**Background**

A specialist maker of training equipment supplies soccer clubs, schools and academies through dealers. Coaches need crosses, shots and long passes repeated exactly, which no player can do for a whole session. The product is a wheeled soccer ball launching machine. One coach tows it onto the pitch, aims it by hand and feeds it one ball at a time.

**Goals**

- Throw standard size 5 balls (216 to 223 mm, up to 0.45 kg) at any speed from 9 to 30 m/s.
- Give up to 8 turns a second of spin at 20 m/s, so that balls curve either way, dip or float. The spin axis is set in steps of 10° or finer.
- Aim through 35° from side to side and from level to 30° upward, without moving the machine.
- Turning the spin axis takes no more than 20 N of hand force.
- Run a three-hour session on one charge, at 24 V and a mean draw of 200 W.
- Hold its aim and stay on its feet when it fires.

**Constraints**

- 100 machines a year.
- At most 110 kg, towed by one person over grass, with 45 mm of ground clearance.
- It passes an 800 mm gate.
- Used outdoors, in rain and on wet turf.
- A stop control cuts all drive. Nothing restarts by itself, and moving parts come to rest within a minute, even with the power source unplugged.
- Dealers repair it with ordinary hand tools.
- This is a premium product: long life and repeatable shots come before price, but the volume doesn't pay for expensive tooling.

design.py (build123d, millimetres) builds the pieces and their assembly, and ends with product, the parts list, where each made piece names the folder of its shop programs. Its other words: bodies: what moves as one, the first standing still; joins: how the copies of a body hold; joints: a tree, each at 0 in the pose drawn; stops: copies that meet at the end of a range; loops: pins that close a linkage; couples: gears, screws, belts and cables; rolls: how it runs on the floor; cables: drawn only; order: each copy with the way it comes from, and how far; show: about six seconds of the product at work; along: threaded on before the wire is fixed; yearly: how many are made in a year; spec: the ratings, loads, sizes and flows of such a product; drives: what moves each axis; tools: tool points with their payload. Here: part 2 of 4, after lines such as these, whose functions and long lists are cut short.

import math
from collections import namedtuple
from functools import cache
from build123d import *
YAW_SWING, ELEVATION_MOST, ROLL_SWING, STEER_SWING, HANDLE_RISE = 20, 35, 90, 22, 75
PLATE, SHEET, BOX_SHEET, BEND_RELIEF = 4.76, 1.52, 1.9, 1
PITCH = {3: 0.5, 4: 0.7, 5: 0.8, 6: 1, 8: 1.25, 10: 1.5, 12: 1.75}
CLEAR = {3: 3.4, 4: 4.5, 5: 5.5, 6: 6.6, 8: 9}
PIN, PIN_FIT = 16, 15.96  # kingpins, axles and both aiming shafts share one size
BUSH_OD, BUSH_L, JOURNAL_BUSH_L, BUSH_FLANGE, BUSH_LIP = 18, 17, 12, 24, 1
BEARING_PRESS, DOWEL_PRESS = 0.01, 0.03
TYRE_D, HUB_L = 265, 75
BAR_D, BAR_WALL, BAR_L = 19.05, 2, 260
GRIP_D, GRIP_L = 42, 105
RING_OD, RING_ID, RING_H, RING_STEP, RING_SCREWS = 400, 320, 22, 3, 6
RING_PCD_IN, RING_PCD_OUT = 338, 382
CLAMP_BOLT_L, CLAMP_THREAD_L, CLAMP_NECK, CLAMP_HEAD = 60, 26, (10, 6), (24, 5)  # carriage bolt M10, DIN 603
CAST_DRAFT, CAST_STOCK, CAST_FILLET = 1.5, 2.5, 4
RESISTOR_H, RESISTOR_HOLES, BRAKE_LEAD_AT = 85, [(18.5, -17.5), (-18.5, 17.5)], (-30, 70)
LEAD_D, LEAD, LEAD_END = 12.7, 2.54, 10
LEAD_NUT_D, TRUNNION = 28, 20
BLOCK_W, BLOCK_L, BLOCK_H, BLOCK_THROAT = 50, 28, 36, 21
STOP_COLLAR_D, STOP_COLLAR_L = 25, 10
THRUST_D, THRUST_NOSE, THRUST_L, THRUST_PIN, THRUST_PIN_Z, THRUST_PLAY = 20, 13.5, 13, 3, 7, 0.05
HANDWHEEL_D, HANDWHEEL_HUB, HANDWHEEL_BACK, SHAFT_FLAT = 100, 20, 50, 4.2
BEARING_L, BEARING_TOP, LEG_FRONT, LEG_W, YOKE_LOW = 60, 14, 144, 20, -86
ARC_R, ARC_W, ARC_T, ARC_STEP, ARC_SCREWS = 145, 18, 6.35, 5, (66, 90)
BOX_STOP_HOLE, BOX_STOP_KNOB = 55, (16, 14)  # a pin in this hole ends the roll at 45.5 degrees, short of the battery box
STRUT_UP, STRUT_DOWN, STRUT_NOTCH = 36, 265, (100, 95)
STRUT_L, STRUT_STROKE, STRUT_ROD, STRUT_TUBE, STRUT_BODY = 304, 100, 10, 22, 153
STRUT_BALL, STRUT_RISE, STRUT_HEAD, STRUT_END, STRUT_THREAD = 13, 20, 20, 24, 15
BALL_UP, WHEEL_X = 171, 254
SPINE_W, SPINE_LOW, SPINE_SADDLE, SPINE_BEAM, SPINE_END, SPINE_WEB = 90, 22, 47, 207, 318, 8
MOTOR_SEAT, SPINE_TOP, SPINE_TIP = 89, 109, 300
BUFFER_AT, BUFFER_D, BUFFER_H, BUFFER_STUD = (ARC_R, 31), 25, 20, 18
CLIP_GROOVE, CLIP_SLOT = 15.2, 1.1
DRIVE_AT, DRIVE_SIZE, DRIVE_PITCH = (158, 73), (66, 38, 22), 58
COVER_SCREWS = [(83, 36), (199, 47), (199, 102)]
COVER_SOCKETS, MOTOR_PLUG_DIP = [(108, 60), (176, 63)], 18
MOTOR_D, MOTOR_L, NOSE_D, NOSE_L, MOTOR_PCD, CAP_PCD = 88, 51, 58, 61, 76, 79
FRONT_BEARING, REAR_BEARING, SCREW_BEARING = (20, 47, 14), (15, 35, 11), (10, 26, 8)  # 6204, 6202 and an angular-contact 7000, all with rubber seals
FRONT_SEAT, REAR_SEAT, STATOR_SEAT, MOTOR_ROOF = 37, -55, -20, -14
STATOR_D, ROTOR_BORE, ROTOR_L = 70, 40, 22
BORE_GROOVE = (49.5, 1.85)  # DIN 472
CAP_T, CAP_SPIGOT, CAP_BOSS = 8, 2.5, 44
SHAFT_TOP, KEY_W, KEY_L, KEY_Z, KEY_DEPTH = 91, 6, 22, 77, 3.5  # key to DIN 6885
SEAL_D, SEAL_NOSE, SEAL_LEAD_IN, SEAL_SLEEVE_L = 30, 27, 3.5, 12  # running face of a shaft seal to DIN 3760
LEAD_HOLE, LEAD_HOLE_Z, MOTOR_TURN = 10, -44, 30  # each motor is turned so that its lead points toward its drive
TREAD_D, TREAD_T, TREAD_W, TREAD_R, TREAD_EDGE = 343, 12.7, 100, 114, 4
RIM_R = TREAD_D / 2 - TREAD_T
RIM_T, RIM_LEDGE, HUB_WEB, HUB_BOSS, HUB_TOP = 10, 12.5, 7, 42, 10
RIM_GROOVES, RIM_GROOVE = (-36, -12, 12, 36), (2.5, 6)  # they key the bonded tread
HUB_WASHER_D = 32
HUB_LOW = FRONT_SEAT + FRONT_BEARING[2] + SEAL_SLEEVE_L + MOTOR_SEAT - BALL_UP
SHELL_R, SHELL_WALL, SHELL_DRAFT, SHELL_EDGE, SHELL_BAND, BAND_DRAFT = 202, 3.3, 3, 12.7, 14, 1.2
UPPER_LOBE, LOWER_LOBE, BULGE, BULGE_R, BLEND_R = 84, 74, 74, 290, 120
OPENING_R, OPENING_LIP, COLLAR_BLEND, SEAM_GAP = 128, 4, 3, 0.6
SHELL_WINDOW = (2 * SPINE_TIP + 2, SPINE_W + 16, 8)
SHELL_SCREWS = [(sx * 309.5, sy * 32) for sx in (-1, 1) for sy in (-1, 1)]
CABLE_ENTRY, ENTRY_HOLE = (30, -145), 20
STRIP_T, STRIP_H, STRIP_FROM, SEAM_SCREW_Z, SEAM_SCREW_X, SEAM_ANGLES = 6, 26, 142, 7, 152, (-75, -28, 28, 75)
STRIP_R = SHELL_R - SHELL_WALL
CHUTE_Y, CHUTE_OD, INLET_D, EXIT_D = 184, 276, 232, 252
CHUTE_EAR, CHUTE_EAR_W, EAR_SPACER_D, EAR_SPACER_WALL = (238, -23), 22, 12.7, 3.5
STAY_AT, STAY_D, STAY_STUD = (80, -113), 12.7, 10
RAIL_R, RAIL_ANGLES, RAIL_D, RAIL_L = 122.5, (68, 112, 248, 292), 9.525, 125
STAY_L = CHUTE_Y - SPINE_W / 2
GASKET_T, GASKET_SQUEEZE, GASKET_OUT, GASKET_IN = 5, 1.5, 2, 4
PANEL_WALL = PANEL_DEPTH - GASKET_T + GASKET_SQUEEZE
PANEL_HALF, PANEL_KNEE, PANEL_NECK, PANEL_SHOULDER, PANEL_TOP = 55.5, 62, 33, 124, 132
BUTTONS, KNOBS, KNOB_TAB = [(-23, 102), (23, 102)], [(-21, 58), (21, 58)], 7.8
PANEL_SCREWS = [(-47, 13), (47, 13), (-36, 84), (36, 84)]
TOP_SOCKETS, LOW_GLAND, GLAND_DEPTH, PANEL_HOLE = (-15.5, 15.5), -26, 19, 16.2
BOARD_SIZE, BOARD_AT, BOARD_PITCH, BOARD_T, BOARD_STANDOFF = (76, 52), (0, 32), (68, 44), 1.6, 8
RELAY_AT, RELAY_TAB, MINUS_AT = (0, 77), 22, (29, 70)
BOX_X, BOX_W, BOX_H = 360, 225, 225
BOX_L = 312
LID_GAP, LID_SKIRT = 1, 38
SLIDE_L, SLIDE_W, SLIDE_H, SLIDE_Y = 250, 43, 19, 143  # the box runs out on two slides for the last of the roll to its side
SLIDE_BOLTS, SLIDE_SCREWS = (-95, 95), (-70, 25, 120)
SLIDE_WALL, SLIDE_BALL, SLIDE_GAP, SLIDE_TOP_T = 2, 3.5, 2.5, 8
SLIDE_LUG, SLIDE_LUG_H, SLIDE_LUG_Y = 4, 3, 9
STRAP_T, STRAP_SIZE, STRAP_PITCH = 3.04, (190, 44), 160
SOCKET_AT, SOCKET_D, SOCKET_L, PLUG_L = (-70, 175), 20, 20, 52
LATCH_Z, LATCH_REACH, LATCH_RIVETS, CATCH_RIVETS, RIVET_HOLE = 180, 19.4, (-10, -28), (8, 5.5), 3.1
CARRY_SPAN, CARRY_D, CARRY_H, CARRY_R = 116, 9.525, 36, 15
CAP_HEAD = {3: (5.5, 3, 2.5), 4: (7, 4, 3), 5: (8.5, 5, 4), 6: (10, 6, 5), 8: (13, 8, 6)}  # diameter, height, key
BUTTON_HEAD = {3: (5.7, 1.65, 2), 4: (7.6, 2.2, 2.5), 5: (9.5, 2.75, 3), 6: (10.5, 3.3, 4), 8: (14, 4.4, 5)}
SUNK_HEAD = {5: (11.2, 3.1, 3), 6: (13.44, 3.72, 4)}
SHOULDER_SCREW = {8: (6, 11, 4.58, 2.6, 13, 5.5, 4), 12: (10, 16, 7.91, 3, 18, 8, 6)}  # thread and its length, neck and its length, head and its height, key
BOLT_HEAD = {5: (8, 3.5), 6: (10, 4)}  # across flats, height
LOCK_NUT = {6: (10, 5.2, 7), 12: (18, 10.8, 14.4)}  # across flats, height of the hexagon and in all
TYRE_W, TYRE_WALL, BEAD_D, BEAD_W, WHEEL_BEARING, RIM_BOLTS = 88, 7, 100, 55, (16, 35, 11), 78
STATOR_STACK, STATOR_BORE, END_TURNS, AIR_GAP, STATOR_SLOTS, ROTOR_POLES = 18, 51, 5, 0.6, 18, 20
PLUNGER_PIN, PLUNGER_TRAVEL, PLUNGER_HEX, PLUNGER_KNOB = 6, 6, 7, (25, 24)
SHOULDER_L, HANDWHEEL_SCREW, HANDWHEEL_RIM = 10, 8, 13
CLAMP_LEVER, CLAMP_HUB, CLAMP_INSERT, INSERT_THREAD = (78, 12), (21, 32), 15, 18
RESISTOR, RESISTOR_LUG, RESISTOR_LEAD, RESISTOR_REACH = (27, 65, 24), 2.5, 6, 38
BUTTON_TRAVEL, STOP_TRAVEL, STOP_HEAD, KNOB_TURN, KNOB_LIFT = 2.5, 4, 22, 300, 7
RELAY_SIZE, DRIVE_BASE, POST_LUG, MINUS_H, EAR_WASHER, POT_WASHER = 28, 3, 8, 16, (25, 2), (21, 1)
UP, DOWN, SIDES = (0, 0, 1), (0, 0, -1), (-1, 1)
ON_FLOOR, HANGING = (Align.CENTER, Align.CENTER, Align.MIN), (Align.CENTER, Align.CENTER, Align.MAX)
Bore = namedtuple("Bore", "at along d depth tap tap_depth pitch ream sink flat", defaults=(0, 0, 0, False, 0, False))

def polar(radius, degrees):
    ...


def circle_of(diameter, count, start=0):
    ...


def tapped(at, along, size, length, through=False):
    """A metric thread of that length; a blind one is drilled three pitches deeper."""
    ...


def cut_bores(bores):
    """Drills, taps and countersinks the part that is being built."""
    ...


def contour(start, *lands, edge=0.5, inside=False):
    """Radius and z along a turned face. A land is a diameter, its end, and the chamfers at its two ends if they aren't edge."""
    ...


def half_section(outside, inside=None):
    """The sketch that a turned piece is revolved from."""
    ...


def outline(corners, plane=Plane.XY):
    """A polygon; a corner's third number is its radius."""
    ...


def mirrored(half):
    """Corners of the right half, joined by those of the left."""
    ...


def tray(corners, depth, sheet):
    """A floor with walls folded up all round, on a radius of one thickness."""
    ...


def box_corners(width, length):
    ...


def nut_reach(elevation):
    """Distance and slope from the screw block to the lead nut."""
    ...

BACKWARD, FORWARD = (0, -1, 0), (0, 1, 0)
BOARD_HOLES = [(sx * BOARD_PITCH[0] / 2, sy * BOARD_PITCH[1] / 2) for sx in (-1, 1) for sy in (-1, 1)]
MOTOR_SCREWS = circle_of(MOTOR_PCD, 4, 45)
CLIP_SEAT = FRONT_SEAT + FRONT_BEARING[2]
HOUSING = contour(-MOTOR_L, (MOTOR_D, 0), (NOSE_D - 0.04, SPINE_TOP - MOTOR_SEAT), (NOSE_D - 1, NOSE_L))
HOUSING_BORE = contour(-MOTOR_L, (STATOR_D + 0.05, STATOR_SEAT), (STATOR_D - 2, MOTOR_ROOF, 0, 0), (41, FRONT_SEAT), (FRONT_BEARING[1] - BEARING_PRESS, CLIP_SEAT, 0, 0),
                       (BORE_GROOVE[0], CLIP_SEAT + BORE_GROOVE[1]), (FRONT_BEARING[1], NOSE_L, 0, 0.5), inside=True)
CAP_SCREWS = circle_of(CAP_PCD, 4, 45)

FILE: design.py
HOUSING_BORES = [
    *[tapped((*at, 0), DOWN, 5, 11.5) for at in MOTOR_SCREWS],
    *[tapped((*at, -MOTOR_L), UP, 4, 9.5) for at in CAP_SCREWS],
    Bore((0, -MOTOR_D / 2, LEAD_HOLE_Z), FORWARD, LEAD_HOLE, 11),
]


@cache
def make_motor_housing():
    with BuildPart() as housing:
        revolve(half_section(HOUSING, HOUSING_BORE), Axis.Z)
        cut_bores(HOUSING_BORES)
    return housing.part


CAP_FLOOR = REAR_SEAT + MOTOR_L - 0.5
CAP = contour(-CAP_T, (MOTOR_D, 0, 1.5, 0.5), (STATOR_D, CAP_SPIGOT), (CAP_BOSS, CAP_FLOOR + 0.5 + REAR_BEARING[2]))
CAP_BORE = [(0, -CAP_T), (0, CAP_FLOOR), *contour(CAP_FLOOR, (REAR_BEARING[1], CAP[-1][1], 0, 0.5), inside=True)]
CAP_BORES = [Bore((*at, -CAP_T), UP, CLEAR[4], CAP_T + 1) for at in CAP_SCREWS]


@cache
def make_motor_cap():
    with BuildPart() as cap:
        revolve(half_section(CAP, CAP_BORE), Axis.Z)
        cut_bores(CAP_BORES)
    return cap.part


ROTOR_TOP = STATOR_SEAT + 2
MOTOR_SHAFT = contour(REAR_SEAT, (REAR_BEARING[0] + BEARING_PRESS, REAR_SEAT + REAR_BEARING[2]), (20, ROTOR_TOP - ROTOR_L), (ROTOR_BORE - 0.03, ROTOR_TOP), (44, MOTOR_ROOF - 1),
                      (26, FRONT_SEAT), (FRONT_BEARING[0], CLIP_SEAT, 0, 0), (FRONT_BEARING[0] - 0.03, SHAFT_TOP))
SHAFT_THREAD = tapped((0, 0, SHAFT_TOP), DOWN, 8, 18)._replace(sink=9)


@cache
def make_motor_shaft():
    with BuildPart() as shaft:
        revolve(half_section(MOTOR_SHAFT), Axis.Z)
        with BuildSketch(Plane.YZ.offset(FRONT_BEARING[0] / 2 - KEY_DEPTH)):
            with Locations((0, KEY_Z)):
                SlotOverall(KEY_L, KEY_W, rotation=90)
        extrude(amount=KEY_W, mode=Mode.SUBTRACT)
        cut_bores([SHAFT_THREAD])
    return shaft.part


def seal_sleeve_section(stock=0):
    """Outside and bore, with so much left for grinding."""
    low, high, r = -stock, SEAL_SLEEVE_L + stock, SEAL_D / 2 + stock
    edge, bore_edge = 0.3 + 2 * stock, 0.5 + 2 * stock
    return ([(SEAL_NOSE / 2, low), (r, SEAL_LEAD_IN + 2 * stock), (r, high - edge), (r - edge, high)],
            contour(low, (FRONT_BEARING[0] - 2 * stock, high), edge=bore_edge, inside=True))


@cache
def make_seal_sleeve():
    """The seal's hard running face; the hub screw clamps the hub through it to the bearing's inner ring."""
    with BuildPart() as sleeve:
        revolve(half_section(*seal_sleeve_section()), Axis.Z)
    return sleeve.part


HUB_KEYWAY = FRONT_BEARING[0] / 2 + 2.8


@cache
def hub_casting():
    """The hub as it leaves the sand; it parts in the middle of its web."""
    lean, rim = math.tan(math.radians(2)), TREAD_W / 2 + CAST_STOCK
    inner = RIM_R - RIM_T - CAST_STOCK - rim * lean
    top, low = HUB_TOP + CAST_STOCK, HUB_LOW - CAST_STOCK
    with BuildPart() as casting:
        revolve(outline([(0, low), (HUB_BOSS / 2 + low * lean, low), (HUB_BOSS / 2, -HUB_WEB / 2, 10), (inner, -HUB_WEB / 2, 8), (inner + rim * lean, -rim),
                         (RIM_R + CAST_STOCK, -rim), (RIM_R + CAST_STOCK + rim * lean, 0), (RIM_R + CAST_STOCK, rim), (inner + rim * lean, rim),
                         (inner, HUB_WEB / 2, 8), (HUB_BOSS / 2, HUB_WEB / 2, 6), (HUB_BOSS / 2 - top * lean, top), (0, top)], Plane.XZ), Axis.Z)
    return casting.part


def rim_grooves():
    with BuildSketch(Plane.XZ) as grooves:
        with Locations(*[(RIM_R, z) for z in RIM_GROOVES]):
            Rectangle(2 * RIM_GROOVE[0], RIM_GROOVE[1])
    return grooves.sketch


@cache
def make_launch_hub():
    with BuildPart() as hub:
        add(hub_casting())
        Cylinder(RIM_R, TREAD_W, mode=Mode.INTERSECT)
        for way in SIDES:  # the rim is turned inside too, so that little is left to balance
            revolve(outline([(HUB_BOSS, way * RIM_LEDGE), (RIM_R - RIM_T, way * RIM_LEDGE), (RIM_R - RIM_T, way * TREAD_W), (HUB_BOSS, way * TREAD_W)], Plane.XZ), Axis.Z, mode=Mode.SUBTRACT)
        with Locations((0, 0, HUB_TOP)):
            Cylinder(HUB_BOSS, 10, align=ON_FLOOR, mode=Mode.SUBTRACT)
            CounterSinkHole(FRONT_BEARING[0] / 2, FRONT_BEARING[0] / 2 + 0.5, counter_sink_angle=90)
        with Locations((0, 0, HUB_LOW)):
            Cylinder(HUB_BOSS, 10, align=HANGING, mode=Mode.SUBTRACT)
        revolve(rim_grooves(), Axis.Z, mode=Mode.SUBTRACT)
        Box(HUB_KEYWAY, KEY_W, TREAD_W, align=(Align.MIN, Align.CENTER, Align.CENTER), mode=Mode.SUBTRACT)
    return hub.part


@cache
def make_hub_washer():
    with BuildPart() as washer:
        Cylinder(HUB_WASHER_D / 2, PLATE, align=ON_FLOOR)
        Hole(CLEAR[8] / 2)
    return washer.part


@cache
def make_launch_tyre():
    with BuildPart() as tyre:
        with BuildSketch(Plane.XZ) as section:
            with Locations((RIM_R, 0)):
                Rectangle(40, TREAD_W, align=(Align.MIN, Align.CENTER))
            with Locations((TREAD_D / 2 + TREAD_R, 0)):
                Circle(TREAD_R, mode=Mode.SUBTRACT)  # hollow like the ball
            fillet(section.vertices().group_by(Axis.X)[-1], TREAD_EDGE)
        revolve(axis=Axis.Z)
        revolve(rim_grooves(), Axis.Z)
    return tyre.part


@cache
def shell_skin(lobe, inset, below=0):
    """The body of a shell half, inset from its outer skin and carried on below the seam."""
    turn = math.acos(1 - BULGE / (BULGE_R + BLEND_R))
    crest = ((BULGE_R - inset) * math.sin(turn), lobe + BULGE - BULGE_R + (BULGE_R - inset) * math.cos(turn))
    foot, far = ((BULGE_R + BLEND_R) * math.sin(turn), lobe - inset), WHEEL_X + SHELL_R + 20
    with BuildPart() as skin:
        with BuildSketch(Plane.XY.offset(SHELL_BAND)) as plan:
            SlotCenterToCenter(2 * WHEEL_X, 2 * (SHELL_R - inset))
        extrude(amount=lobe + BULGE, taper=SHELL_DRAFT)
        with BuildSketch(Plane.XZ):
            with BuildLine():
                ThreePointArc((-crest[0], crest[1]), (0, lobe + BULGE - inset), crest)
                RadiusArc(crest, foot, -(BLEND_R + inset))
                Polyline(foot, (far, foot[1]), (far, 0), (-far, 0), (-far, foot[1]), (-foot[0], foot[1]))
                RadiusArc((-foot[0], foot[1]), (-crest[0], crest[1]), -(BLEND_R + inset))
            make_face()
        extrude(amount=far, both=True, mode=Mode.INTERSECT)
        fillet([e for e in skin.edges() if e.bounding_box().min.Z > lobe / 2 and not e.geom_type == GeomType.LINE or
                e.bounding_box().min.Z > lobe / 2 and e.bounding_box().size.Y < 1], SHELL_EDGE - inset)
        extrude(plan.sketch, -SHELL_BAND - below, taper=-BAND_DRAFT)  # the steeper band lies on the seam strip
    return skin.part


def collar_blend(inset):
    """The blend from the drafted wall into the collar of the opening at +y."""
    root, radius = OPENING_R + SHELL_WALL - inset - 0.3, COLLAR_BLEND + inset
    with BuildPart() as blend:
        with BuildSketch(Plane.XY):
            with BuildLine():
                RadiusArc((root, radius), (root + radius, 0), -radius)
                Polyline((root + radius, 0), (root + radius + 1.1, -1.2), (root - 1.7, -1.2), (root - 1.7, radius), (root, radius))
            make_face()
        revolve(axis=Axis.Y)
    return Pos(0, SHELL_R - inset - 0.3 + SHELL_BAND * math.tan(math.radians(SHELL_DRAFT)), 0) * Rot(SHELL_DRAFT, 0, 0) * blend.part


def shell_body(lobe, inset, below, lip):
    """A shell half as a solid, with its two collars."""
    with BuildPart() as body:
        add(shell_skin(lobe, inset, below))
        Cylinder(OPENING_R + SHELL_WALL - inset, 2 * (SHELL_R + lip), rotation=(90, 0, -90))
        add([Rot(0, 0, turn) * collar_blend(inset) for turn in (0, 180)])
        split(bisect_by=Plane.XY.offset(-below))
    return body.part


def shell_half(lobe):
    with BuildPart() as half:
        add(shell_body(lobe, 0, -SEAM_GAP / 2, OPENING_LIP))
        add(shell_body(lobe, SHELL_WALL, 2, 2 * OPENING_LIP), mode=Mode.SUBTRACT)
    return half.part


def seam_bores(radius, z, d, depth, angles=SEAM_ANGLES):
    """The screw holes beside the openings and round the lobe at +x."""
    return [*[Bore((SEAM_SCREW_X, side * radius, z), (0, -side, 0), d, depth) for side in SIDES],
            *[Bore((WHEEL_X + polar(radius, a)[0], polar(radius, a)[1], z), (*polar(-1, a), 0), d, depth) for a in angles]]


def shell_seam(angles):
    def opposite(bore):
        return bore._replace(at=(-bore.at[0], -bore.at[1], bore.at[2]), along=(-bore.along[0], -bore.along[1], bore.along[2]))
    return [b for bore in seam_bores(SHELL_R + 0.2, SEAM_SCREW_Z, CLEAR[3], SHELL_WALL + 1, angles) for b in (bore, opposite(bore))]


UPPER_SHELL_BORES, LOWER_SEAM_BORES = shell_seam(()), shell_seam(SEAM_ANGLES)
STRIP_BORES = [*seam_bores(STRIP_R, SEAM_SCREW_Z, 2.2, STRIP_T + 1, ()), *seam_bores(STRIP_R, -SEAM_SCREW_Z, 2.2, STRIP_T + 1)]
EAR_WALL = SHELL_R - (-CHUTE_EAR[1] - SHELL_BAND) * math.tan(math.radians(SHELL_DRAFT))
WALL_IN = polar(1, SHELL_DRAFT)
ENTRY_TILT = math.degrees(math.asin(CABLE_ENTRY[0] / BULGE_R))
ENTRY_Z = LOWER_LOBE + BULGE - BULGE_R + polar(BULGE_R, ENTRY_TILT)[0]
LOWER_SHELL_BORES = [
    *[Bore((sx * CHUTE_EAR[0], sy * EAR_WALL, -CHUTE_EAR[1]), (0, -sy * WALL_IN[0], -WALL_IN[1]), CLEAR[6], SHELL_WALL + 1) for sx in SIDES for sy in SIDES],
    *[Bore((sx * CABLE_ENTRY[0], CABLE_ENTRY[1], ENTRY_Z), (-sx * polar(1, ENTRY_TILT)[1], 0, -polar(1, ENTRY_TILT)[0]), ENTRY_HOLE, SHELL_WALL + 1) for sx in SIDES],
    *[Bore((*at, LOWER_LOBE), DOWN, CLEAR[6], SHELL_WALL + 1) for at in SHELL_SCREWS],
]


@cache
def make_upper_shell():
    with BuildPart() as shell:
        add(shell_half(UPPER_LOBE))
        cut_bores(UPPER_SHELL_BORES)
    return shell.part


def shell_window():
    x, y, radius = SHELL_WINDOW[0] / 2, SHELL_WINDOW[1] / 2, SHELL_WINDOW[2]
    return outline(mirrored([(x, -y, radius), (x, y, radius), (STRUT_NOTCH[0], y, radius), (*STRUT_NOTCH, radius)]))


@cache
def make_lower_shell():
    with BuildPart() as shell:
        add(shell_half(LOWER_LOBE))
        extrude(shell_window(), 200, mode=Mode.SUBTRACT)  # the spine, its motors and the gas spring stand through
        cut_bores([*LOWER_SHELL_BORES, *LOWER_SEAM_BORES])
    return shell.part


@cache
def make_seam_strip():
    with BuildPart() as strip:
        with BuildSketch():
            SlotCenterToCenter(2 * WHEEL_X, 2 * STRIP_R)
            SlotCenterToCenter(2 * WHEEL_X, 2 * (STRIP_R - STRIP_T), mode=Mode.SUBTRACT)
            with Locations((STRIP_FROM, 0)):
                Rectangle(600, 600, align=(Align.MIN, Align.CENTER), mode=Mode.INTERSECT)
        extrude(amount=STRIP_H / 2, both=True)
        cut_bores(STRIP_BORES)
    return strip.part


# A chute ring is drawn flat, its outer face on top. Its ear screws stand square to the shell's drafted wall
EAR_GRIP = (EAR_WALL - CHUTE_Y - PLATE) / WALL_IN[0]
RING_BORES = [tapped((sx * CHUTE_EAR[0], CHUTE_EAR[1] + EAR_GRIP * WALL_IN[1], PLATE), (0, WALL_IN[1], -WALL_IN[0]), 4, PLATE, True) for sx in SIDES]


def chute_ring(bore, holes):
    with BuildPart() as ring:
        with BuildSketch() as flat:
            Circle(CHUTE_OD / 2)
            with Locations((0, CHUTE_EAR[1])):
                SlotCenterToCenter(2 * CHUTE_EAR[0], CHUTE_EAR_W)
            with Locations(*[(sx * STAY_AT[0], STAY_AT[1]) for sx in SIDES]):
                Circle(9)
            fillet([v for v in flat.vertices() if abs(math.hypot(v.X, v.Y) - CHUTE_OD / 2) < 0.01 and abs(v.Y) > 1], 8)
            Circle(bore / 2, mode=Mode.SUBTRACT)
            with Locations(*[(sx * STAY_AT[0], STAY_AT[1]) for sx in SIDES], *holes):
                Circle(CLEAR[5] / 2, mode=Mode.SUBTRACT)
        extrude(amount=PLATE)
        cut_bores(RING_BORES)
    return ring.part


RAILS = [polar(RAIL_R, a) for a in RAIL_ANGLES]


@cache
def make_inlet_ring():
    return chute_ring(INLET_D, RAILS)


@cache
def make_exit_ring():
    return chute_ring(EXIT_D, [])


EAR_SPACER_L = EAR_GRIP - SHELL_WALL


@cache
def make_ear_spacer():
    with BuildPart() as spacer:
        Cylinder(EAR_SPACER_D / 2, 2 * EAR_SPACER_L)
        Hole(EAR_SPACER_D / 2 - EAR_SPACER_WALL)
        split(bisect_by=Plane.XY.rotated((SHELL_DRAFT, 0, 0)))  # its bevel lies on the ring
    return spacer.part


STAY = contour(-STAY_STUD, (6, -2, 0.7, 0), (4.4, 0), (STAY_D, STAY_L))
STAY_THREAD = tapped((0, 0, STAY_L), DOWN, 5, 10)
STAY_BORES = [Bore((-STAY_D / 2, 0, STAY_L - 30), (1, 0, 0), 4, STAY_D + 1)]  # for a tommy bar


@cache
def make_chute_stay():
    with BuildPart() as stay:
        revolve(half_section(STAY), Axis.Z)
        cut_bores([STAY_THREAD, *STAY_BORES])
    return stay.part


RAIL = [(RAIL_D / 2 - 0.5, 0), (RAIL_D / 2, 0.5), (RAIL_D / 2, RAIL_L - 8), (RAIL_D / 2 - 2.5, RAIL_L)]
RAIL_THREAD = tapped((0, 0, 0), UP, 5, 10)


@cache
def make_guide_rail():
    with BuildPart() as rail:
        revolve(half_section(RAIL), Axis.Z)
        cut_bores([RAIL_THREAD])
    return rail.part


@cache
def make_drive_cover():
    with BuildPart() as cover:
        with BuildSketch():
            add(outline([(76, 27, 5), (SPINE_BEAM - 1, 40, 5), (SPINE_BEAM - 1, SPINE_TOP, 5), (125, SPINE_TOP, 10), (89, 76, 5), (89, 50, 5), (76, 44, 5)]))
            with Locations(*COVER_SCREWS):
                Circle(CLEAR[4] / 2, mode=Mode.SUBTRACT)
            with Locations(*COVER_SOCKETS):
                Circle(PANEL_HOLE / 2, mode=Mode.SUBTRACT)
        extrude(amount=SHEET)
    return cover.part


# ---------------------------------------------------------------- panel and battery box

PANEL_FACE_HOLES = [*[(at, PANEL_HOLE) for at in BUTTONS], *[(at, 7.3) for at in KNOBS], *[((x - KNOB_TAB, y), 3) for x, y in KNOBS], *[(at, CLEAR[4]) for at in PANEL_SCREWS]]
PANEL_WALL_HOLES = [*[Bore((x, PANEL_TOP, GLAND_DEPTH), BACKWARD, PANEL_HOLE, SHEET + 1, flat=True) for x in TOP_SOCKETS],
                    Bore((-LOW_GLAND, 0, GLAND_DEPTH), FORWARD, PANEL_HOLE, SHEET + 1, flat=True)]


SIDE_H = PANEL_WALL - SHEET
SIDE_TURN = math.degrees(math.atan2(PANEL_HALF - PANEL_NECK, PANEL_SHOULDER - PANEL_KNEE))


def panel_outline(inset=0):
    """The panel seen from the front, with its sides moved in by so much."""
    shift = inset * math.tan(math.radians(SIDE_TURN / 2))
    return outline(mirrored([(PANEL_HALF - inset, 0), (PANEL_HALF - inset, PANEL_KNEE - shift, 2 * SHEET - inset),
                             (PANEL_NECK - inset, PANEL_SHOULDER - shift, SHEET + inset), (PANEL_NECK - inset, PANEL_TOP)]))


@cache
def make_control_panel():
    """The face with its top and bottom, folded as one channel."""
    with BuildPart() as panel:
        with BuildSketch(Plane.YZ):
            add(outline([(0, PANEL_WALL), (0, 0, 2 * SHEET), (PANEL_TOP, 0, 2 * SHEET), (PANEL_TOP, PANEL_WALL)]))
            add(outline([(SHEET, PANEL_WALL), (SHEET, SHEET, SHEET), (PANEL_TOP - SHEET, SHEET, SHEET), (PANEL_TOP - SHEET, PANEL_WALL)]), mode=Mode.SUBTRACT)
        extrude(amount=PANEL_HALF, both=True)
        extrude(panel_outline(), PANEL_WALL, mode=Mode.INTERSECT)
        for at, d in PANEL_FACE_HOLES:
            with Locations(at):
                Hole(d / 2)
        cut_bores(PANEL_WALL_HOLES)
    return panel.part


@cache
def make_panel_side():
    with BuildPart() as side:
        with BuildSketch(Plane.YZ):
            with Locations((PANEL_TOP / 2, 0)):
                RectangleRounded(PANEL_TOP - 2 * SHEET, SIDE_H, SHEET)
        extrude(amount=PANEL_HALF)
        extrude(panel_outline(), SIDE_H, both=True, mode=Mode.INTERSECT)
        extrude(panel_outline(SHEET), SIDE_H, both=True, mode=Mode.SUBTRACT)
    return side.part


@cache
def make_panel_gasket():
    with BuildPart() as gasket:
        with BuildSketch():
            offset(panel_outline(), GASKET_OUT)
            offset(panel_outline(), -GASKET_IN, mode=Mode.SUBTRACT)
        extrude(amount=GASKET_T)
    return gasket.part


@cache
def make_control_board():
    with BuildPart() as board:
        with BuildSketch():
            RectangleRounded(*BOARD_SIZE, 2)
            with Locations(*BOARD_HOLES):
                Circle(1.6, mode=Mode.SUBTRACT)
        extrude(amount=BOARD_T)
    return board.part


FOOT_AT = [(x, side * SLIDE_Y) for x in SLIDE_BOLTS for side in SIDES]
BOX_FLOOR_HOLES = [*[(at, CLEAR[5]) for at in FOOT_AT], *[((sx * STRAP_PITCH / 2, 0), 8.7) for sx in SIDES]]
CATCH_Z, CATCH_NOTCH = LATCH_Z + LATCH_REACH, (24, 24)


def box_inside():
    side = BOX_L / 2 - BOX_SHEET
    return outline(mirrored([(side, BOX_SHEET, BOX_SHEET), (side, BOX_H)]))


@cache
def make_battery_box():
    """The floor and the two latch walls, folded as one channel."""
    with BuildPart() as box:
        with BuildSketch(Plane.YZ):
            add(outline(mirrored([(BOX_L / 2, 0, 2 * BOX_SHEET), (BOX_L / 2, BOX_H)])))
            add(box_inside(), mode=Mode.SUBTRACT)
        extrude(amount=BOX_W / 2, both=True)
        for at, d in BOX_FLOOR_HOLES:
            with Locations(at):
                Hole(d / 2)
        with Locations(*[Plane.XZ * Pos(0, LATCH_Z + z) for z in LATCH_RIVETS]):
            Cylinder(RIVET_HOLE / 2, 2 * BOX_L, mode=Mode.SUBTRACT)
        with Locations((0, 0, BOX_H)):
            Box(CATCH_NOTCH[0], 2 * BOX_L, CATCH_NOTCH[1], align=HANGING, mode=Mode.SUBTRACT)  # room for the catches' rivets
    return box.part


@cache
def make_rear_wall():
    with BuildPart() as wall:
        extrude(box_inside(), BOX_SHEET)
    return wall.part


@cache
def make_socket_wall():
    with BuildPart() as wall:
        extrude(box_inside(), BOX_SHEET)
        with Locations(SOCKET_AT):
            Hole(SOCKET_D / 2 + 0.1)
    return wall.part


# The lid is drawn open side up. Its bends rest on the box's rim
LID_W, LID_L = (size + 2 * (LID_GAP + BOX_SHEET) for size in (BOX_W, BOX_L))
LID_TOP = BOX_H + 2 * BOX_SHEET - math.sqrt(BOX_SHEET**2 - (BOX_SHEET - LID_GAP) ** 2)
LID_CORNERS = box_corners(LID_W, LID_L)
LID_FACE_HOLES = [((sx * CARRY_SPAN / 2, 0), CLEAR[5]) for sx in SIDES]
LID_WALL_HOLES = [Bore((sx * CATCH_RIVETS[1], sy * LID_L / 2, LID_TOP - CATCH_Z - CATCH_RIVETS[0]), (0, -sy, 0), RIVET_HOLE, BOX_SHEET + 1, flat=True) for sx in SIDES for sy in SIDES]


@cache
def make_battery_lid():
    with BuildPart() as lid:
        add(tray(LID_CORNERS, LID_SKIRT, BOX_SHEET))
        for at, d in LID_FACE_HOLES:
            with Locations(at):
                Hole(d / 2)
        cut_bores(LID_WALL_HOLES)
    return lid.part


CARRY_BORES = [tapped((sx * CARRY_SPAN / 2, 0, 0), UP, 5, 11) for sx in SIDES]


@cache
def make_carrying_handle():
    with BuildPart() as handle:
        with BuildLine(Plane.XZ):
            FilletPolyline((-CARRY_SPAN / 2, 0), (-CARRY_SPAN / 2, CARRY_H), (CARRY_SPAN / 2, CARRY_H), (CARRY_SPAN / 2, 0), radius=CARRY_R)
        with BuildSketch():
            with Locations((-CARRY_SPAN / 2, 0)):
                Circle(CARRY_D / 2)
        sweep()
        cut_bores(CARRY_BORES)
    return handle.part


@cache
def make_battery_strap():
    with BuildPart() as strap:
        with BuildSketch():
            RectangleRounded(*STRAP_SIZE, 6)
            with GridLocations(STRAP_PITCH, 0, 2, 1):
                Circle(CLEAR[6] / 2, mode=Mode.SUBTRACT)
        extrude(amount=STRAP_T)
    return strap.part


# ---------------------------------------------------------------- bought: fasteners and bearings


def turned(outside, inside=None):
    revolve(half_section(outside, inside), Axis.Z)


def hexagon(across, low, high, mode=Mode.ADD, turn=0):
    with BuildSketch(Plane.XY.offset(low)) as flats:
        RegularPolygon(across / 2, 6, major_radius=False, rotation=turn)
    extrude(flats.sketch, high - low, mode=mode)


def rod(d, low, high, at=(0, 0), mode=Mode.ADD):
    with Locations((*at, low)):
        Cylinder(d / 2, high - low, align=ON_FLOOR, mode=mode)


def shank(d, length, top=0):
    return [(d / 2 - 0.12 * min(d, 5), -length), (d / 2, 0.12 * min(d, 5) - length), (d / 2, top)]


@cache
def make_cap_screw(d, length):
    head, height, key = CAP_HEAD[d]
    with BuildPart() as screw:
        turned([*shank(d, length), (head / 2, 0), (head / 2, 0.9 * height), (head / 2 - 0.1 * height, height)])
        hexagon(key, 0.45 * height, height, Mode.SUBTRACT)
    return screw.part


@cache
def make_button_screw(d, length):
    head, height, key = BUTTON_HEAD[d]
    with BuildPart() as screw:
        with BuildSketch(Plane.XZ):
            with BuildLine():
                Polyline((0.2 * head, height), (0, height), (0, -length), *shank(d, length), (head / 2, 0), (head / 2, 0.15 * height))
                RadiusArc((head / 2, 0.15 * height), (0.2 * head, height), -0.6 * head)
            make_face()
        revolve(axis=Axis.Z)
        hexagon(key, 0.4 * height, height, Mode.SUBTRACT)
    return screw.part


@cache
def make_sunk_screw(d, length):
    head, height, key = SUNK_HEAD[d]
    with BuildPart() as screw:
        turned([*shank(d, length, -height), (head / 2, 0)])
        hexagon(key, -0.7 * height, 0, Mode.SUBTRACT)
    return screw.part


@cache
def make_bolt(d, length):
    with BuildPart() as bolt:
        turned(shank(d, length))
        hexagon(BOLT_HEAD[d][0], 0, BOLT_HEAD[d][1])
    return bolt.part


@cache
def make_set_screw():
    with BuildPart() as screw:
        turned(shank(5, HANDWHEEL_SCREW))
        hexagon(2.5, -3.1, 0, Mode.SUBTRACT)
    return screw.part


@cache
def make_tapping_screw():
    with BuildPart() as screw:
        turned([(0.3, -9.5), (1.45, -7.2), (1.45, 0), (2.75, 0), (2.75, 1.4), (1.8, 2.4)])
        with Locations((0, 0, 2.4)):
            Box(3, 0.6, 2.6, mode=Mode.SUBTRACT)
            Box(0.6, 3, 2.6, mode=Mode.SUBTRACT)
    return screw.part


@cache
def make_shoulder_screw(d, length):
    size, end, neck, neck_l, head, height, key = SHOULDER_SCREW[d]
    with BuildPart() as screw:
        turned(contour(-end, (size, -neck_l, size / 10, 0), (neck, 0), (d, length - 2, 0.24, 0), (d - 0.48, length), (head, length + height, 0, 0.5)))
        hexagon(key, length + 0.4 * height, length + height, Mode.SUBTRACT)
    return screw.part


@cache
def make_lock_nut(d):
    across, flats, height = LOCK_NUT[d]
    with BuildPart() as nut:
        turned([(0.47 * across, flats), (0.47 * across, height - 1), (0.4 * across, height)])
        hexagon(across, 0, flats)
        Hole(d / 2)
    return nut.part


@cache
def make_ring(bore, outside, height):
    """A washer or a spacer."""
    with BuildPart() as ring:
        rod(outside, 0, height)
        Hole(bore / 2)
    return ring.part


@cache
def make_clinch_nut():
    with BuildPart() as nut:
        turned(contour(-0.9, (8.7, 0), (11, 4), edge=0))
        Hole(3)
    return nut.part


@cache
def make_rivet(grip):
    with BuildPart() as rivet:
        turned([(1, -grip - 1.8), (2.1, -grip - 1.1), (2.65, -grip), (1.5, -grip), (1.5, 0), (2.65, 0), (2.1, 1.1), (1, 1.8)])
    return rivet.part


@cache
def make_dowel(d, length):
    with BuildPart() as dowel:
        turned(contour(0, (d, length), edge=d / 10))
    return dowel.part


@cache
def make_spring_pin(d, length):
    with BuildPart() as pin:
        turned(contour(-length, (d, 0), edge=d / 10), contour(-length, (0.6 * d, 0), edge=0, inside=True))
        Box(0.6, d, length, align=(Align.CENTER, Align.MAX, Align.MAX), mode=Mode.SUBTRACT)
    return pin.part


@cache
def make_standoff(d, length, across, stud):
    with BuildPart() as standoff:
        turned(contour(-stud, (d, -1.5 * PITCH[d], 0.3, 0), (d - 1.3 * PITCH[d], 0)))
        hexagon(across, 0, length, turn=30)
        rod(d, length - stud, length, mode=Mode.SUBTRACT)
    return standoff.part


@cache
def make_shaft_circlip():  # DIN 471, 16 x 1
    width, lug, gap = 2.2, 3.7, 3.3
    with BuildPart() as clip:
        with BuildSketch():
            with Locations((0, 0.2 * width)):
                Circle(CLIP_GROOVE / 2 + 0.8 * width)
            Rectangle(gap + 2 * lug, CLIP_GROOVE, align=(Align.CENTER, Align.MAX))
            Circle(CLIP_GROOVE / 2 + lug, mode=Mode.INTERSECT)
            Circle(CLIP_GROOVE / 2, mode=Mode.SUBTRACT)
            Rectangle(gap, 2 * CLIP_GROOVE, align=(Align.CENTER, Align.MAX), mode=Mode.SUBTRACT)
            with Locations(*[(side * (gap + lug) / 2, -math.sqrt((CLIP_GROOVE + lug) ** 2 - (gap + lug) ** 2) / 2) for side in SIDES]):
                Circle(0.23 * lug, mode=Mode.SUBTRACT)
        extrude(amount=1)
    return clip.part


@cache
def make_bore_circlip():  # DIN 472, 47 x 1.75
    with BuildPart() as clip:
        with BuildSketch():
            Circle(30)
            with Locations((0, -0.9)):
                Circle(21.2, mode=Mode.SUBTRACT)
            with Locations((0, -23)):
                RectangleRounded(19, 11, 2)
            Circle(BORE_GROOVE[0] / 2, mode=Mode.INTERSECT)
            Rectangle(7.3, 30, align=(Align.CENTER, Align.MAX), mode=Mode.SUBTRACT)
            with Locations((-6.2, -20), (6.2, -20)):
                Circle(1.25, mode=Mode.SUBTRACT)
        extrude(amount=1.75)
    return clip.part


@cache
def make_key():
    with BuildPart() as key:
        with BuildSketch():
            SlotOverall(KEY_L, KEY_W)
        extrude(amount=KEY_W)
        chamfer(key.faces().filter_by(Axis.Z).edges(), 0.3)
    return key.part


@cache
def make_bush(length):
    with BuildPart() as bush:
        turned(contour(BUSH_LIP - length, (BUSH_OD, 0, 0.45, 0), (BUSH_FLANGE, BUSH_LIP, 0, 0.2)), contour(BUSH_LIP - length, (PIN, BUSH_LIP, 0, 0.3), inside=True))
    return bush.part


def make_inner_ring(bore, outside, width):
    return make_ring(bore, bore + 0.32 * (outside - bore), width)


@cache
def make_outer_ring(bore, outside, width):
    with BuildPart() as ring:
        turned(contour(0, (outside, width), edge=0.3), contour(0, (bore + 0.34 * (outside - bore), width), edge=0, inside=True))
    return ring.part


SHAFT_SEAL_D = 30  # shaft diameter
SHAFT_SEAL_OD = 47  # outer diameter, of the housing's bore
SHAFT_SEAL_W = 7  # width
SHAFT_SEAL_DUST = 1  # dust lips: 0 for type A, 1 for type AS


def make_shaft_seal_seal():
    r, h, w = SHAFT_SEAL_D / 2, (SHAFT_SEAL_OD - SHAFT_SEAL_D) / 2, SHAFT_SEAL_W  # h is the room between shaft and housing
    ring = [(0.93, 0), (1, 0.1), (1, 0.9), (0.93, 1), (0.76, 1), (0.72, 0.95), (0.72, 0.28)]
    # the lip touches the shaft at 0.72 of the width: steep (45 deg) on the oil side, shallow (25 deg) on the air side
    lip = [(0.3, 0.28), (0.25, 0.42), (0.3, 0.56), (0.3, 0.76), (0.36, 0.8), (0.36, 0.88), (0.3, 0.95), (0.23, 0.95), (0, 0.72), (0.205, 0.28), (0.22, 0)]
    with BuildPart() as seal:
        with BuildSketch(Plane.XZ):
            with BuildLine():
                Polyline(*[(r + a * h, b * w) for a, b in ring], *[(r + a * w, b * w) for a, b in lip], close=True)
            make_face()
            with Locations((r + 0.34 * w, 0.66 * w)):
                Circle(0.07 * w)  # the garter spring, in its groove, a little to the air side of the edge
            if SHAFT_SEAL_DUST:
                with BuildLine():
                    Polyline(*[(r + a * w, b * w) for a, b in [(0.25, 0.02), (0.25, 0.2), (0, 0.1), (0, 0.04)]], close=True)
                make_face()
        revolve(axis=Axis.Z)
    return seal.part

# ---------------------------------------------------------------- bought: cart and aiming


@cache
def make_wheel_rim():
    middle, (_, seat, width) = HUB_L / 2, WHEEL_BEARING
    low, high = middle - BEAD_W / 2, middle + BEAD_W / 2
    with BuildPart() as rim:
        turned(contour(low - 2.5, (BEAD_D + 22, low), (BEAD_D, high), (BEAD_D + 22, high + 2.5), edge=0), contour(low - 2.5, (BEAD_D - 5, high + 2.5), edge=0, inside=True))
        rod(BEAD_D - 4, middle - 2, middle + 2)  # the two halves meet here
        rod(seat + 5, 1, HUB_L - 1)
        with Locations(*[(*at, middle) for at in circle_of(RIM_BOLTS, 4, 45)]):
            Cylinder(4, 24)
        with BuildSketch(Plane.XY.offset(middle - 8)):
            with PolarLocations(RIM_BOLTS / 2, 4, 45):
                RegularPolygon(7.5, 6)
        extrude(amount=16)
        revolve(half_section(contour(0, (seat, 1 + width), (seat - 4, HUB_L - 1 - width), (seat, HUB_L), edge=0)), Axis.Z, mode=Mode.SUBTRACT)
        with Locations((BEAD_D / 2, 0, middle + 9)):
            Cylinder(4.5, 12, rotation=(0, 90, 0), mode=Mode.SUBTRACT)  # for the valve
    return rim.part


@cache
def make_wheel_bearings():
    bore, seat, width = WHEEL_BEARING
    with BuildPart() as bearings:
        turned(contour(0, (bore + 5, 1), (seat, 1 + width), (bore + 5, HUB_L - 1 - width), (seat, HUB_L - 1), (bore + 5, HUB_L), edge=0))
        Hole(bore / 2)
    return bearings.part


TYRE_MIDDLE, TYRE_TALL = ((TYRE_D + BEAD_D) / 4, HUB_L / 2), (TYRE_D - BEAD_D) / 4


@cache
def make_wheel_tyre():
    with BuildPart() as tyre:
        with BuildSketch(Plane.XZ):
            with Locations(TYRE_MIDDLE):
                RectangleRounded(2 * TYRE_TALL, TYRE_W, 0.94 * TYRE_TALL)
            with Locations((BEAD_D / 2 + 8, HUB_L / 2)):
                Rectangle(16, BEAD_W)
                Rectangle(20, BEAD_W - 26, mode=Mode.SUBTRACT)  # open between the beads
                with Locations((-4, BEAD_W), (-4, -BEAD_W)):
                    Rectangle(16, BEAD_W, mode=Mode.SUBTRACT)  # room for the rim's flanges
            with Locations(TYRE_MIDDLE):
                RectangleRounded(2 * (TYRE_TALL - TYRE_WALL), TYRE_W - 1.4 * TYRE_WALL, 0.94 * (TYRE_TALL - TYRE_WALL), mode=Mode.SUBTRACT)
            with Locations(*[(TYRE_D / 2 - 0.35 * k * k, HUB_L / 2 + 6 * k) for k in range(-5, 6, 2)]):
                Rectangle(7, 2.5, mode=Mode.SUBTRACT)  # tread
        revolve(axis=Axis.Z)
    return tyre.part


@cache
def make_wheel_tube():
    tall, wide, stem = TYRE_TALL - TYRE_WALL - 0.4, TYRE_W - 1.4 * TYRE_WALL - 0.8, BEAD_D / 2 - 10
    with BuildPart() as tube:
        with BuildSketch(Plane.XZ):
            with Locations(TYRE_MIDDLE):
                RectangleRounded(2 * tall, wide, 0.94 * tall)
        revolve(axis=Axis.Z)
        with Locations((stem - 2, 0, HUB_L / 2 + 9)):
            Cylinder(4, 23, rotation=(0, 90, 0), align=ON_FLOOR)  # valve
        rod(8, HUB_L / 2 + 4, HUB_L / 2 + 35, (stem, 0))
        with BuildSketch(Plane.XZ):
            with Locations(TYRE_MIDDLE):
                RectangleRounded(2 * tall - 4, wide - 4, 0.94 * tall - 2)
        revolve(axis=Axis.Z, mode=Mode.SUBTRACT)
    return tube.part


@cache
def make_grip():
    with BuildPart() as grip:
        turned(contour(0, (GRIP_D, 6), (30, GRIP_L - 10), (GRIP_D, GRIP_L), edge=2))
        rod(0.97 * BAR_D, 0, GRIP_L - 3, mode=Mode.SUBTRACT)
    return grip.part


RING_RACE = (RING_OD + RING_ID) / 2


def slewing_half(bore, outside, low, screws, ball, mode):
    with BuildPart() as ring:
        turned(contour(low, (outside, low + RING_H - RING_STEP)), contour(low, (bore, low + RING_H - RING_STEP), inside=True))
        with Locations((0, 0, RING_H / 2)):
            Torus(RING_RACE / 2, ball / 2, mode=mode)  # the row of balls
        with Locations(*screws):
            Hole(3)
    return ring.part


@cache
def make_slewing_inner():
    return slewing_half(RING_ID, RING_RACE - 0.2, 0, circle_of(RING_PCD_IN, RING_SCREWS), 8, Mode.ADD)


@cache
def make_slewing_outer():
    return slewing_half(RING_RACE, RING_OD, RING_STEP, circle_of(RING_PCD_OUT, RING_SCREWS, 30), 8.4, Mode.SUBTRACT)


@cache
def make_clamp_bolt():
    (head, height), plain = CLAMP_HEAD, CLAMP_BOLT_L - CLAMP_THREAD_L
    dome = (head**2 / 4 + height**2) / (2 * height)
    with BuildPart() as bolt:
        with Locations((0, 0, height - dome)):
            Sphere(dome)
        split(bisect_by=Plane.XY)
        Box(CLAMP_NECK[0], *CLAMP_NECK, align=HANGING)
        turned(contour(-CLAMP_BOLT_L, (10, -plain, 0.9, 0), (9.03, 0, 0, 0)))
    return bolt.part


@cache
def make_handwheel():
    rim_r, rim_z = (HANDWHEEL_D - HANDWHEEL_RIM) / 2, HANDWHEEL_HUB - 2
    with BuildPart() as wheel:
        turned(contour(0, (26, HANDWHEEL_HUB + 4), edge=1.5))
        revolve(outline([(rim_r + x, rim_z + z, 5) for x, z in box_corners(HANDWHEEL_RIM, HANDWHEEL_RIM)], Plane.XZ), Axis.Z)
        with BuildSketch(Plane.XY.offset(rim_z - 3)):
            with PolarLocations(rim_r / 2 + 3, 3, 60):
                Rectangle(rim_r - 6, 9)
        extrude(amount=6)
        crank = [(0, 0), (4.5, 0), (4.5, 12, 10), (8, 34, 30), (6.5, 46, 5), (0, 46)]
        revolve(outline([(r - rim_r, rim_z + z, *radius) for r, z, *radius in crank], Plane.XZ), Axis((-rim_r, 0, 0), UP))
        Hole(LEAD_END / 2)
        with Locations((0, 0, HANDWHEEL_SCREW)):
            Cylinder(2.5, 14, rotation=(0, 90, 0), align=ON_FLOOR, mode=Mode.SUBTRACT)
    return wheel.part


NUT_NEAR, NUT_FAR = (nut_reach(e)[0] for e in (0, ELEVATION_MOST))
LEAD_TIP = round(NUT_FAR + LEAD_NUT_D / 2 + STOP_COLLAR_L + 4)


@cache
def make_lead_screw():
    end = HANDWHEEL_BACK + HANDWHEEL_HUB
    with BuildPart() as screw:
        turned(contour(-LEAD_TIP, (LEAD_D, -BLOCK_L / 2, 1.3, 0), (LEAD_END, end, 0, 0.5)))
        with Locations((0, 0, BLOCK_L / 2 + THRUST_PLAY + THRUST_PIN_Z)):
            Cylinder(THRUST_PIN / 2, 2 * LEAD_END, rotation=(90, 0, 0), mode=Mode.SUBTRACT)
        with Locations((SHAFT_FLAT, 0, end)):  # for the handwheel's set screw
            Box(5, LEAD_END, HANDWHEEL_HUB - 2, align=(Align.MIN, Align.CENTER, Align.MAX), mode=Mode.SUBTRACT)
    return screw.part


@cache
def make_stop_collar():
    with BuildPart() as collar:
        turned(contour(0, (STOP_COLLAR_D, STOP_COLLAR_L)))
        Hole(LEAD_D / 2)
        Box(STOP_COLLAR_D, 1.2, STOP_COLLAR_L, align=(Align.MIN, Align.CENTER, Align.MIN), mode=Mode.SUBTRACT)
        with Locations((9.3, 0, STOP_COLLAR_L / 2)):
            Cylinder(1.5, 12, rotation=(90, 0, 0))  # its clamp screw
    return collar.part


@cache
def make_clamp_lever():
    """It points to -x when tight, and swings loose behind the post."""
    length, wide = CLAMP_LEVER
    with BuildPart() as lever:
        rod(CLAMP_HUB[0], 0, CLAMP_HUB[1])
        extrude(outline([(0, 18), (-12, 18), (-length, 34, 5), (-length, 46, 5), (-12, 30), (0, 30)], Plane.XZ), wide / 2, both=True)
        rod(CLAMP_INSERT, 0, INSERT_THREAD + 1, mode=Mode.SUBTRACT)
    return lever.part


@cache
def make_clamp_lever_insert():
    with BuildPart() as insert:
        rod(CLAMP_INSERT, 0, INSERT_THREAD + 1)
        rod(10, 0, INSERT_THREAD, mode=Mode.SUBTRACT)
    return insert.part


@cache
def make_strut_stud():
    with BuildPart() as stud:
        turned(shank(10, STRUT_THREAD))
        hexagon(14, 0, STRUT_RISE - 0.65 * STRUT_BALL)
        rod(0.6 * STRUT_BALL, 0, STRUT_RISE)
        with Locations((0, 0, STRUT_RISE)):
            Sphere(STRUT_BALL / 2)
    return stud.part


def along_strut(d, start, end, mode=Mode.ADD):
    with Locations(Plane.YZ * Pos(0, STRUT_RISE, start)):
        Cylinder(d / 2, end - start, align=ON_FLOOR, mode=mode)


def ball_socket():
    """The end of a gas spring, which runs along x."""
    with BuildPart() as socket:
        turned(contour(STRUT_RISE - 0.3 * STRUT_BALL, (STRUT_HEAD, STRUT_RISE + 0.7 * STRUT_BALL, 0, 2)))
        along_strut(STRUT_BALL, 0.4 * STRUT_HEAD, STRUT_END)
        with Locations((0, 0, STRUT_RISE)):
            Sphere(STRUT_BALL / 2 + 0.1, mode=Mode.SUBTRACT)
    return socket.part


@cache
def make_strut_tube():
    with BuildPart() as tube:
        along_strut(STRUT_TUBE, STRUT_END, STRUT_END + STRUT_BODY)
        fillet(tube.edges().filter_by(GeomType.CIRCLE), 0.1 * STRUT_TUBE)
        along_strut(STRUT_ROD + 0.2, STRUT_END + 6, STRUT_END + STRUT_BODY, Mode.SUBTRACT)
        add(ball_socket())
    return tube.part


@cache
def make_strut_rod():
    with BuildPart() as piston:
        along_strut(STRUT_ROD, STRUT_END, STRUT_L - STRUT_END - 8 - STRUT_STROKE)
        add(ball_socket())
    return piston.part


@cache
def make_box_stop_pin():
    with BuildPart() as pin:
        turned(contour(-ARC_T - 5, (PLUNGER_PIN, 0, 0.9, 0), (*BOX_STOP_KNOB, 0.3, 1.5)))
    return pin.part


# A slide's three rails are drawn shut, about the middle of the box
SLIDE_END, SLIDE_TRACK = -BOX_W / 2, SLIDE_H - 6
SLIDE_WIDTHS = [SLIDE_W - 2 * k * (SLIDE_WALL + SLIDE_GAP) for k in range(3)]
SLIDE_MIDDLE_LOW, SLIDE_RUNNER = SLIDE_WALL + SLIDE_LUG_H + 0.5, SLIDE_L / 2 - 2 * SLIDE_LUG
SLIDE_STOPS = (SLIDE_RUNNER - SLIDE_LUG, SLIDE_L - SLIDE_LUG)


def slide_rail(width, low, high, channel=True):
    with BuildSketch(Plane.YZ.offset(SLIDE_END)) as section:
        with Locations((0, low)):
            Rectangle(width, high - low, align=(Align.CENTER, Align.MIN))
        if channel:
            with Locations((0, low + SLIDE_WALL)):
                Rectangle(width - 2 * SLIDE_WALL, SLIDE_H, align=(Align.CENTER, Align.MIN), mode=Mode.SUBTRACT)
    extrude(section.sketch, SLIDE_L)


def ball_rows(inside, start, length, d=SLIDE_BALL, mode=Mode.ADD):
    with Locations(*[Plane.YZ * Pos(side * (inside + SLIDE_GAP) / 2, SLIDE_TRACK, SLIDE_END + start) for side in SIDES]):
        Cylinder(d / 2, length, align=ON_FLOOR, mode=mode)


def slide_lugs(low, *places):
    """End stops, lanced out of a rail's back; a place is where a lug begins."""
    with Locations(*[(SLIDE_END + x, side * SLIDE_LUG_Y, low) for x in places for side in SIDES]):
        Box(SLIDE_LUG, SLIDE_LUG, SLIDE_LUG_H, align=(Align.MIN, Align.CENTER, Align.MIN))


def slide_holes(places, d):
    with Locations(*[(x, 0) for x in places]):
        Hole(d / 2)


@cache
def make_slide_base():
    with BuildPart() as rail:
        slide_rail(SLIDE_WIDTHS[0], 0, SLIDE_H - 2)
        ball_rows(SLIDE_WIDTHS[1], 0, SLIDE_L, SLIDE_BALL + 0.1, Mode.SUBTRACT)
        slide_lugs(SLIDE_WALL, *SLIDE_STOPS)
        slide_holes(SLIDE_SCREWS, CLEAR[5])
    return rail.part


@cache
def make_slide_middle():
    with BuildPart() as rail:
        slide_rail(SLIDE_WIDTHS[1], SLIDE_MIDDLE_LOW, SLIDE_H - 2)
        slide_lugs(SLIDE_MIDDLE_LOW - SLIDE_LUG_H, SLIDE_RUNNER)
        slide_lugs(SLIDE_MIDDLE_LOW + SLIDE_WALL, *SLIDE_STOPS)
        ball_rows(SLIDE_WIDTHS[1], 0.04 * SLIDE_L, 0.44 * SLIDE_L)
        ball_rows(SLIDE_WIDTHS[2], 0.52 * SLIDE_L, 0.44 * SLIDE_L)
        slide_holes(SLIDE_SCREWS, 11)  # they let the base's screws through
    return rail.part


@cache
def make_slide_top():
    with BuildPart() as rail:
        slide_rail(SLIDE_WIDTHS[2], SLIDE_H - SLIDE_TOP_T, SLIDE_H, channel=False)
        slide_lugs(SLIDE_H - SLIDE_TOP_T - SLIDE_LUG_H, SLIDE_RUNNER)
        ball_rows(SLIDE_WIDTHS[2], 0, SLIDE_L, SLIDE_BALL + 0.1, Mode.SUBTRACT)
        slide_holes(SLIDE_SCREWS, 11)
        slide_holes(SLIDE_BOLTS, 5)
        with Locations((SLIDE_END + SLIDE_L, 0, SLIDE_H)):
            Box(20, 16, 3, align=(Align.MIN, Align.CENTER, Align.MAX))  # the lever of its lock
    return rail.part


@cache
def make_plunger_body():
    with BuildPart() as body:
        turned(contour(-LEG_W, (12, 0, 0.9, 0)))
        hexagon(14, 0, PLUNGER_HEX)
        Hole(PLUNGER_PIN / 2 + 0.03)
    return body.part


@cache
def make_plunger_pin():
    low, r, tall = PLUNGER_HEX + 0.3, PLUNGER_KNOB[0] / 2, PLUNGER_KNOB[1]
    with BuildPart() as plunger:
        turned(contour(-LEG_W - PLUNGER_TRAVEL, (PLUNGER_PIN, low + 1)))
        with BuildSketch(Plane.XZ):
            with BuildLine():
                neck = Spline((0.62 * r, low), (0.94 * r, low + 0.55 * tall), tangents=((-0.1, 1), (1, 0.9)))
                rim = ThreePointArc(neck @ 1, (r, low + 0.65 * tall), (0.93 * r, low + 0.76 * tall))
                crown = Spline(rim @ 1, (0, low + tall), tangents=((-0.6, 0.5), (-1, 0)))
                Polyline(crown @ 1, (0, low), neck @ 0)
            make_face()
        revolve(axis=Axis.Z)
    return plunger.part


@cache
def make_buffer_stud():
    with BuildPart() as stud:
        turned(contour(-2, (BUFFER_D - 2, 0, 0, 0), (6, BUFFER_STUD, 0, 0.6)))
    return stud.part


@cache
def make_buffer():
    with BuildPart() as buffer:
        revolve(outline([(0, 0), (BUFFER_D / 2, 0), (BUFFER_D / 2 - 2, -BUFFER_H, 1.5), (0, -BUFFER_H)], Plane.XZ), Axis.Z)
        rod(BUFFER_D - 2, -2, 0, mode=Mode.SUBTRACT)
    return buffer.part


# ---------------------------------------------------------------- bought: motors and electrics

COIL_IN, COIL_OUT = STATOR_BORE + 2.6, STATOR_D - 4


@cache
def make_stator():
    with BuildPart() as stack:
        add(make_ring(STATOR_BORE, STATOR_D, STATOR_STACK))
        with PolarLocations(STATOR_BORE / 2, STATOR_SLOTS):
            Box(2.4, 1.2, STATOR_STACK, align=ON_FLOOR, mode=Mode.SUBTRACT)
    return stack.part


@cache
def make_windings():
    with BuildPart() as windings:
        turned(contour(-END_TURNS, (COIL_OUT, 0, 1.5, 0)), contour(-END_TURNS, (COIL_IN, 0, 1.5, 0), inside=True))
        with Locations((0, 0, -END_TURNS)):
            with PolarLocations((COIL_IN + COIL_OUT) / 4, STATOR_SLOTS):
                Box(9, 1, 1.5 * END_TURNS, mode=Mode.SUBTRACT)  # between the coils
        mirror(about=Plane.XY.offset(STATOR_STACK / 2))
    return windings.part


@cache
def make_rotor():
    with BuildPart() as rotor:
        rod(STATOR_BORE - 2 * AIR_GAP, -2, ROTOR_L - 2)
        Hole(ROTOR_BORE / 2)
        with PolarLocations(STATOR_BORE / 2 - AIR_GAP, ROTOR_POLES):
            Box(5.4, 0.5, 3 * ROTOR_L, mode=Mode.SUBTRACT)  # between the magnets
    return rotor.part


@cache
def make_hall_board():
    """The sensor board, with the pads of the three phases and its three Hall sensors."""
    top = STATOR_STACK + END_TURNS
    with BuildPart() as board:
        turned(contour(top, (COIL_OUT - 2, top + 1.2), edge=0), contour(top, (STATOR_BORE + 0.8, top + 1.2), edge=0, inside=True))
        for turn in (-12, 0, 12):
            rod(1.8, top, top + 4, polar(30, 90 + turn))
            with Locations((*polar(STATOR_BORE / 2 + 0.65, turn), STATOR_STACK + 0.2)):
                Box(1, 2.8, END_TURNS + 0.6, rotation=(0, 0, turn), align=ON_FLOOR)
    return board.part


@cache
def make_drive():
    length, width, height = DRIVE_SIZE
    with BuildPart() as drive:
        Box(length, width, DRIVE_BASE, align=ON_FLOOR)
        Box(DRIVE_PITCH - 12, width - 2, height - 9, align=ON_FLOOR)
        with GridLocations(DRIVE_PITCH - 22, 0, 2, 1):
            Box(9, width - 6, height, align=ON_FLOOR)  # terminal strips
        with GridLocations(DRIVE_PITCH, 0, 2, 1):
            Hole(CLEAR[4] / 2)
    return drive.part


@cache
def make_contactor():
    with BuildPart() as relay:
        Box(RELAY_SIZE, RELAY_SIZE, RELAY_SIZE - 3, align=ON_FLOOR)
        with Locations((0, RELAY_TAB - 4)):
            Box(14, 20, 2, align=ON_FLOOR)
        with Locations((0, RELAY_TAB)):
            Hole(CLEAR[4] / 2)
        with Locations(*[(*at, RELAY_SIZE - 3) for at in (*circle_of(17, 4), (0, 0))]):
            Box(6.3, 0.8, 10, align=ON_FLOOR)
    return relay.part


@cache
def make_brake_resistor():
    width, length, height = RESISTOR
    with BuildPart() as resistor:
        Box(width, length, height, align=ON_FLOOR)
        with Locations((0, 0, height)):
            with GridLocations(4, 0, 6, 1):
                Box(2, length, 6, mode=Mode.SUBTRACT)  # between its ribs
        with Locations((RESISTOR_LEAD, 0, height / 2)):
            Cylinder(5, RESISTOR_REACH, rotation=(-90, 0, 0), align=ON_FLOOR)  # its cable is potted in here
        with Locations(*[(-x, z) for x, z in RESISTOR_HOLES]):
            Box(11, 14, RESISTOR_LUG, align=ON_FLOOR)
            Hole(CLEAR[4] / 2)
    return resistor.part


@cache
def make_minus_post():
    with BuildPart() as post:
        turned(contour(-7, (4, 0, 0.4, 0), (14, MINUS_H), (5, MINUS_H + 12, 0, 0.5)))
        hexagon(8, MINUS_H + 4, MINUS_H + 8)  # its nut, over the lugs
    return post.part


@cache
def make_start_body():
    with BuildPart() as body:
        turned(contour(-26, (14, -15), (16, 0), (18, 2, 0, 0.8), edge=0))
        with Locations((-4, 0, -26), (0, 0, -26), (4, 0, -26)):
            Box(0.5, 2.8, 7, align=HANGING)
        rod(12.2, -0.6 - BUTTON_TRAVEL, 3, mode=Mode.SUBTRACT)
    return body.part


@cache
def make_start_button():
    with BuildPart() as button:
        turned(contour(-0.5, (12, 5, 0, 0.25)))
    return button.part


@cache
def make_nut(d, across, height):
    with BuildPart() as nut:
        hexagon(across, 0, height)
        Hole(d / 2)
    return nut.part


@cache
def make_stop_body():
    with BuildPart() as body:
        turned(contour(-28, (15, -9.5), (16, 0), (20, 5, 0, 1), edge=0))
        with Locations((-4, 0, -28), (4, 0, -28)):
            Box(0.5, 2.8, 6, align=HANGING)
        rod(13.2, -STOP_TRAVEL, 5, mode=Mode.SUBTRACT)
    return body.part


@cache
def make_stop_head():
    with BuildPart() as head:
        revolve(outline([(0, 0.1), (6.5, 0.1), (6.5, 9.5), (STOP_HEAD / 2, 9.5, 1.5), (STOP_HEAD / 2, 19, 5), (0, 19)], Plane.XZ), Axis.Z)
    return head.part


@cache
def make_pot_body():
    with BuildPart() as body:
        turned(contour(-8.5, (16.5, 0, 0.5, 0), (7, 7, 0, 0.3)))
        with Locations((0, -6.25, -2.6)):
            Box(14, 12.5, 1.4)
            with Locations((-5, -2.5, -0.95), (0, -2.5, -0.95), (5, -2.5, -0.95)):
                Box(2.2, 17.5, 0.5)  # lugs
        with Locations((KNOB_TAB, 0, 0.5)):
            Box(0.9, 2.4, 2)
        rod(6.12, -1.5, 7, mode=Mode.SUBTRACT)
    return body.part


@cache
def make_pot_shaft():
    with BuildPart() as shaft:
        turned(contour(-1.4, (6, 20, 0, 0.5)))
        with Locations((0, 6.5, 15)):
            Box(10, 10, 10, mode=Mode.SUBTRACT)
    return shaft.part
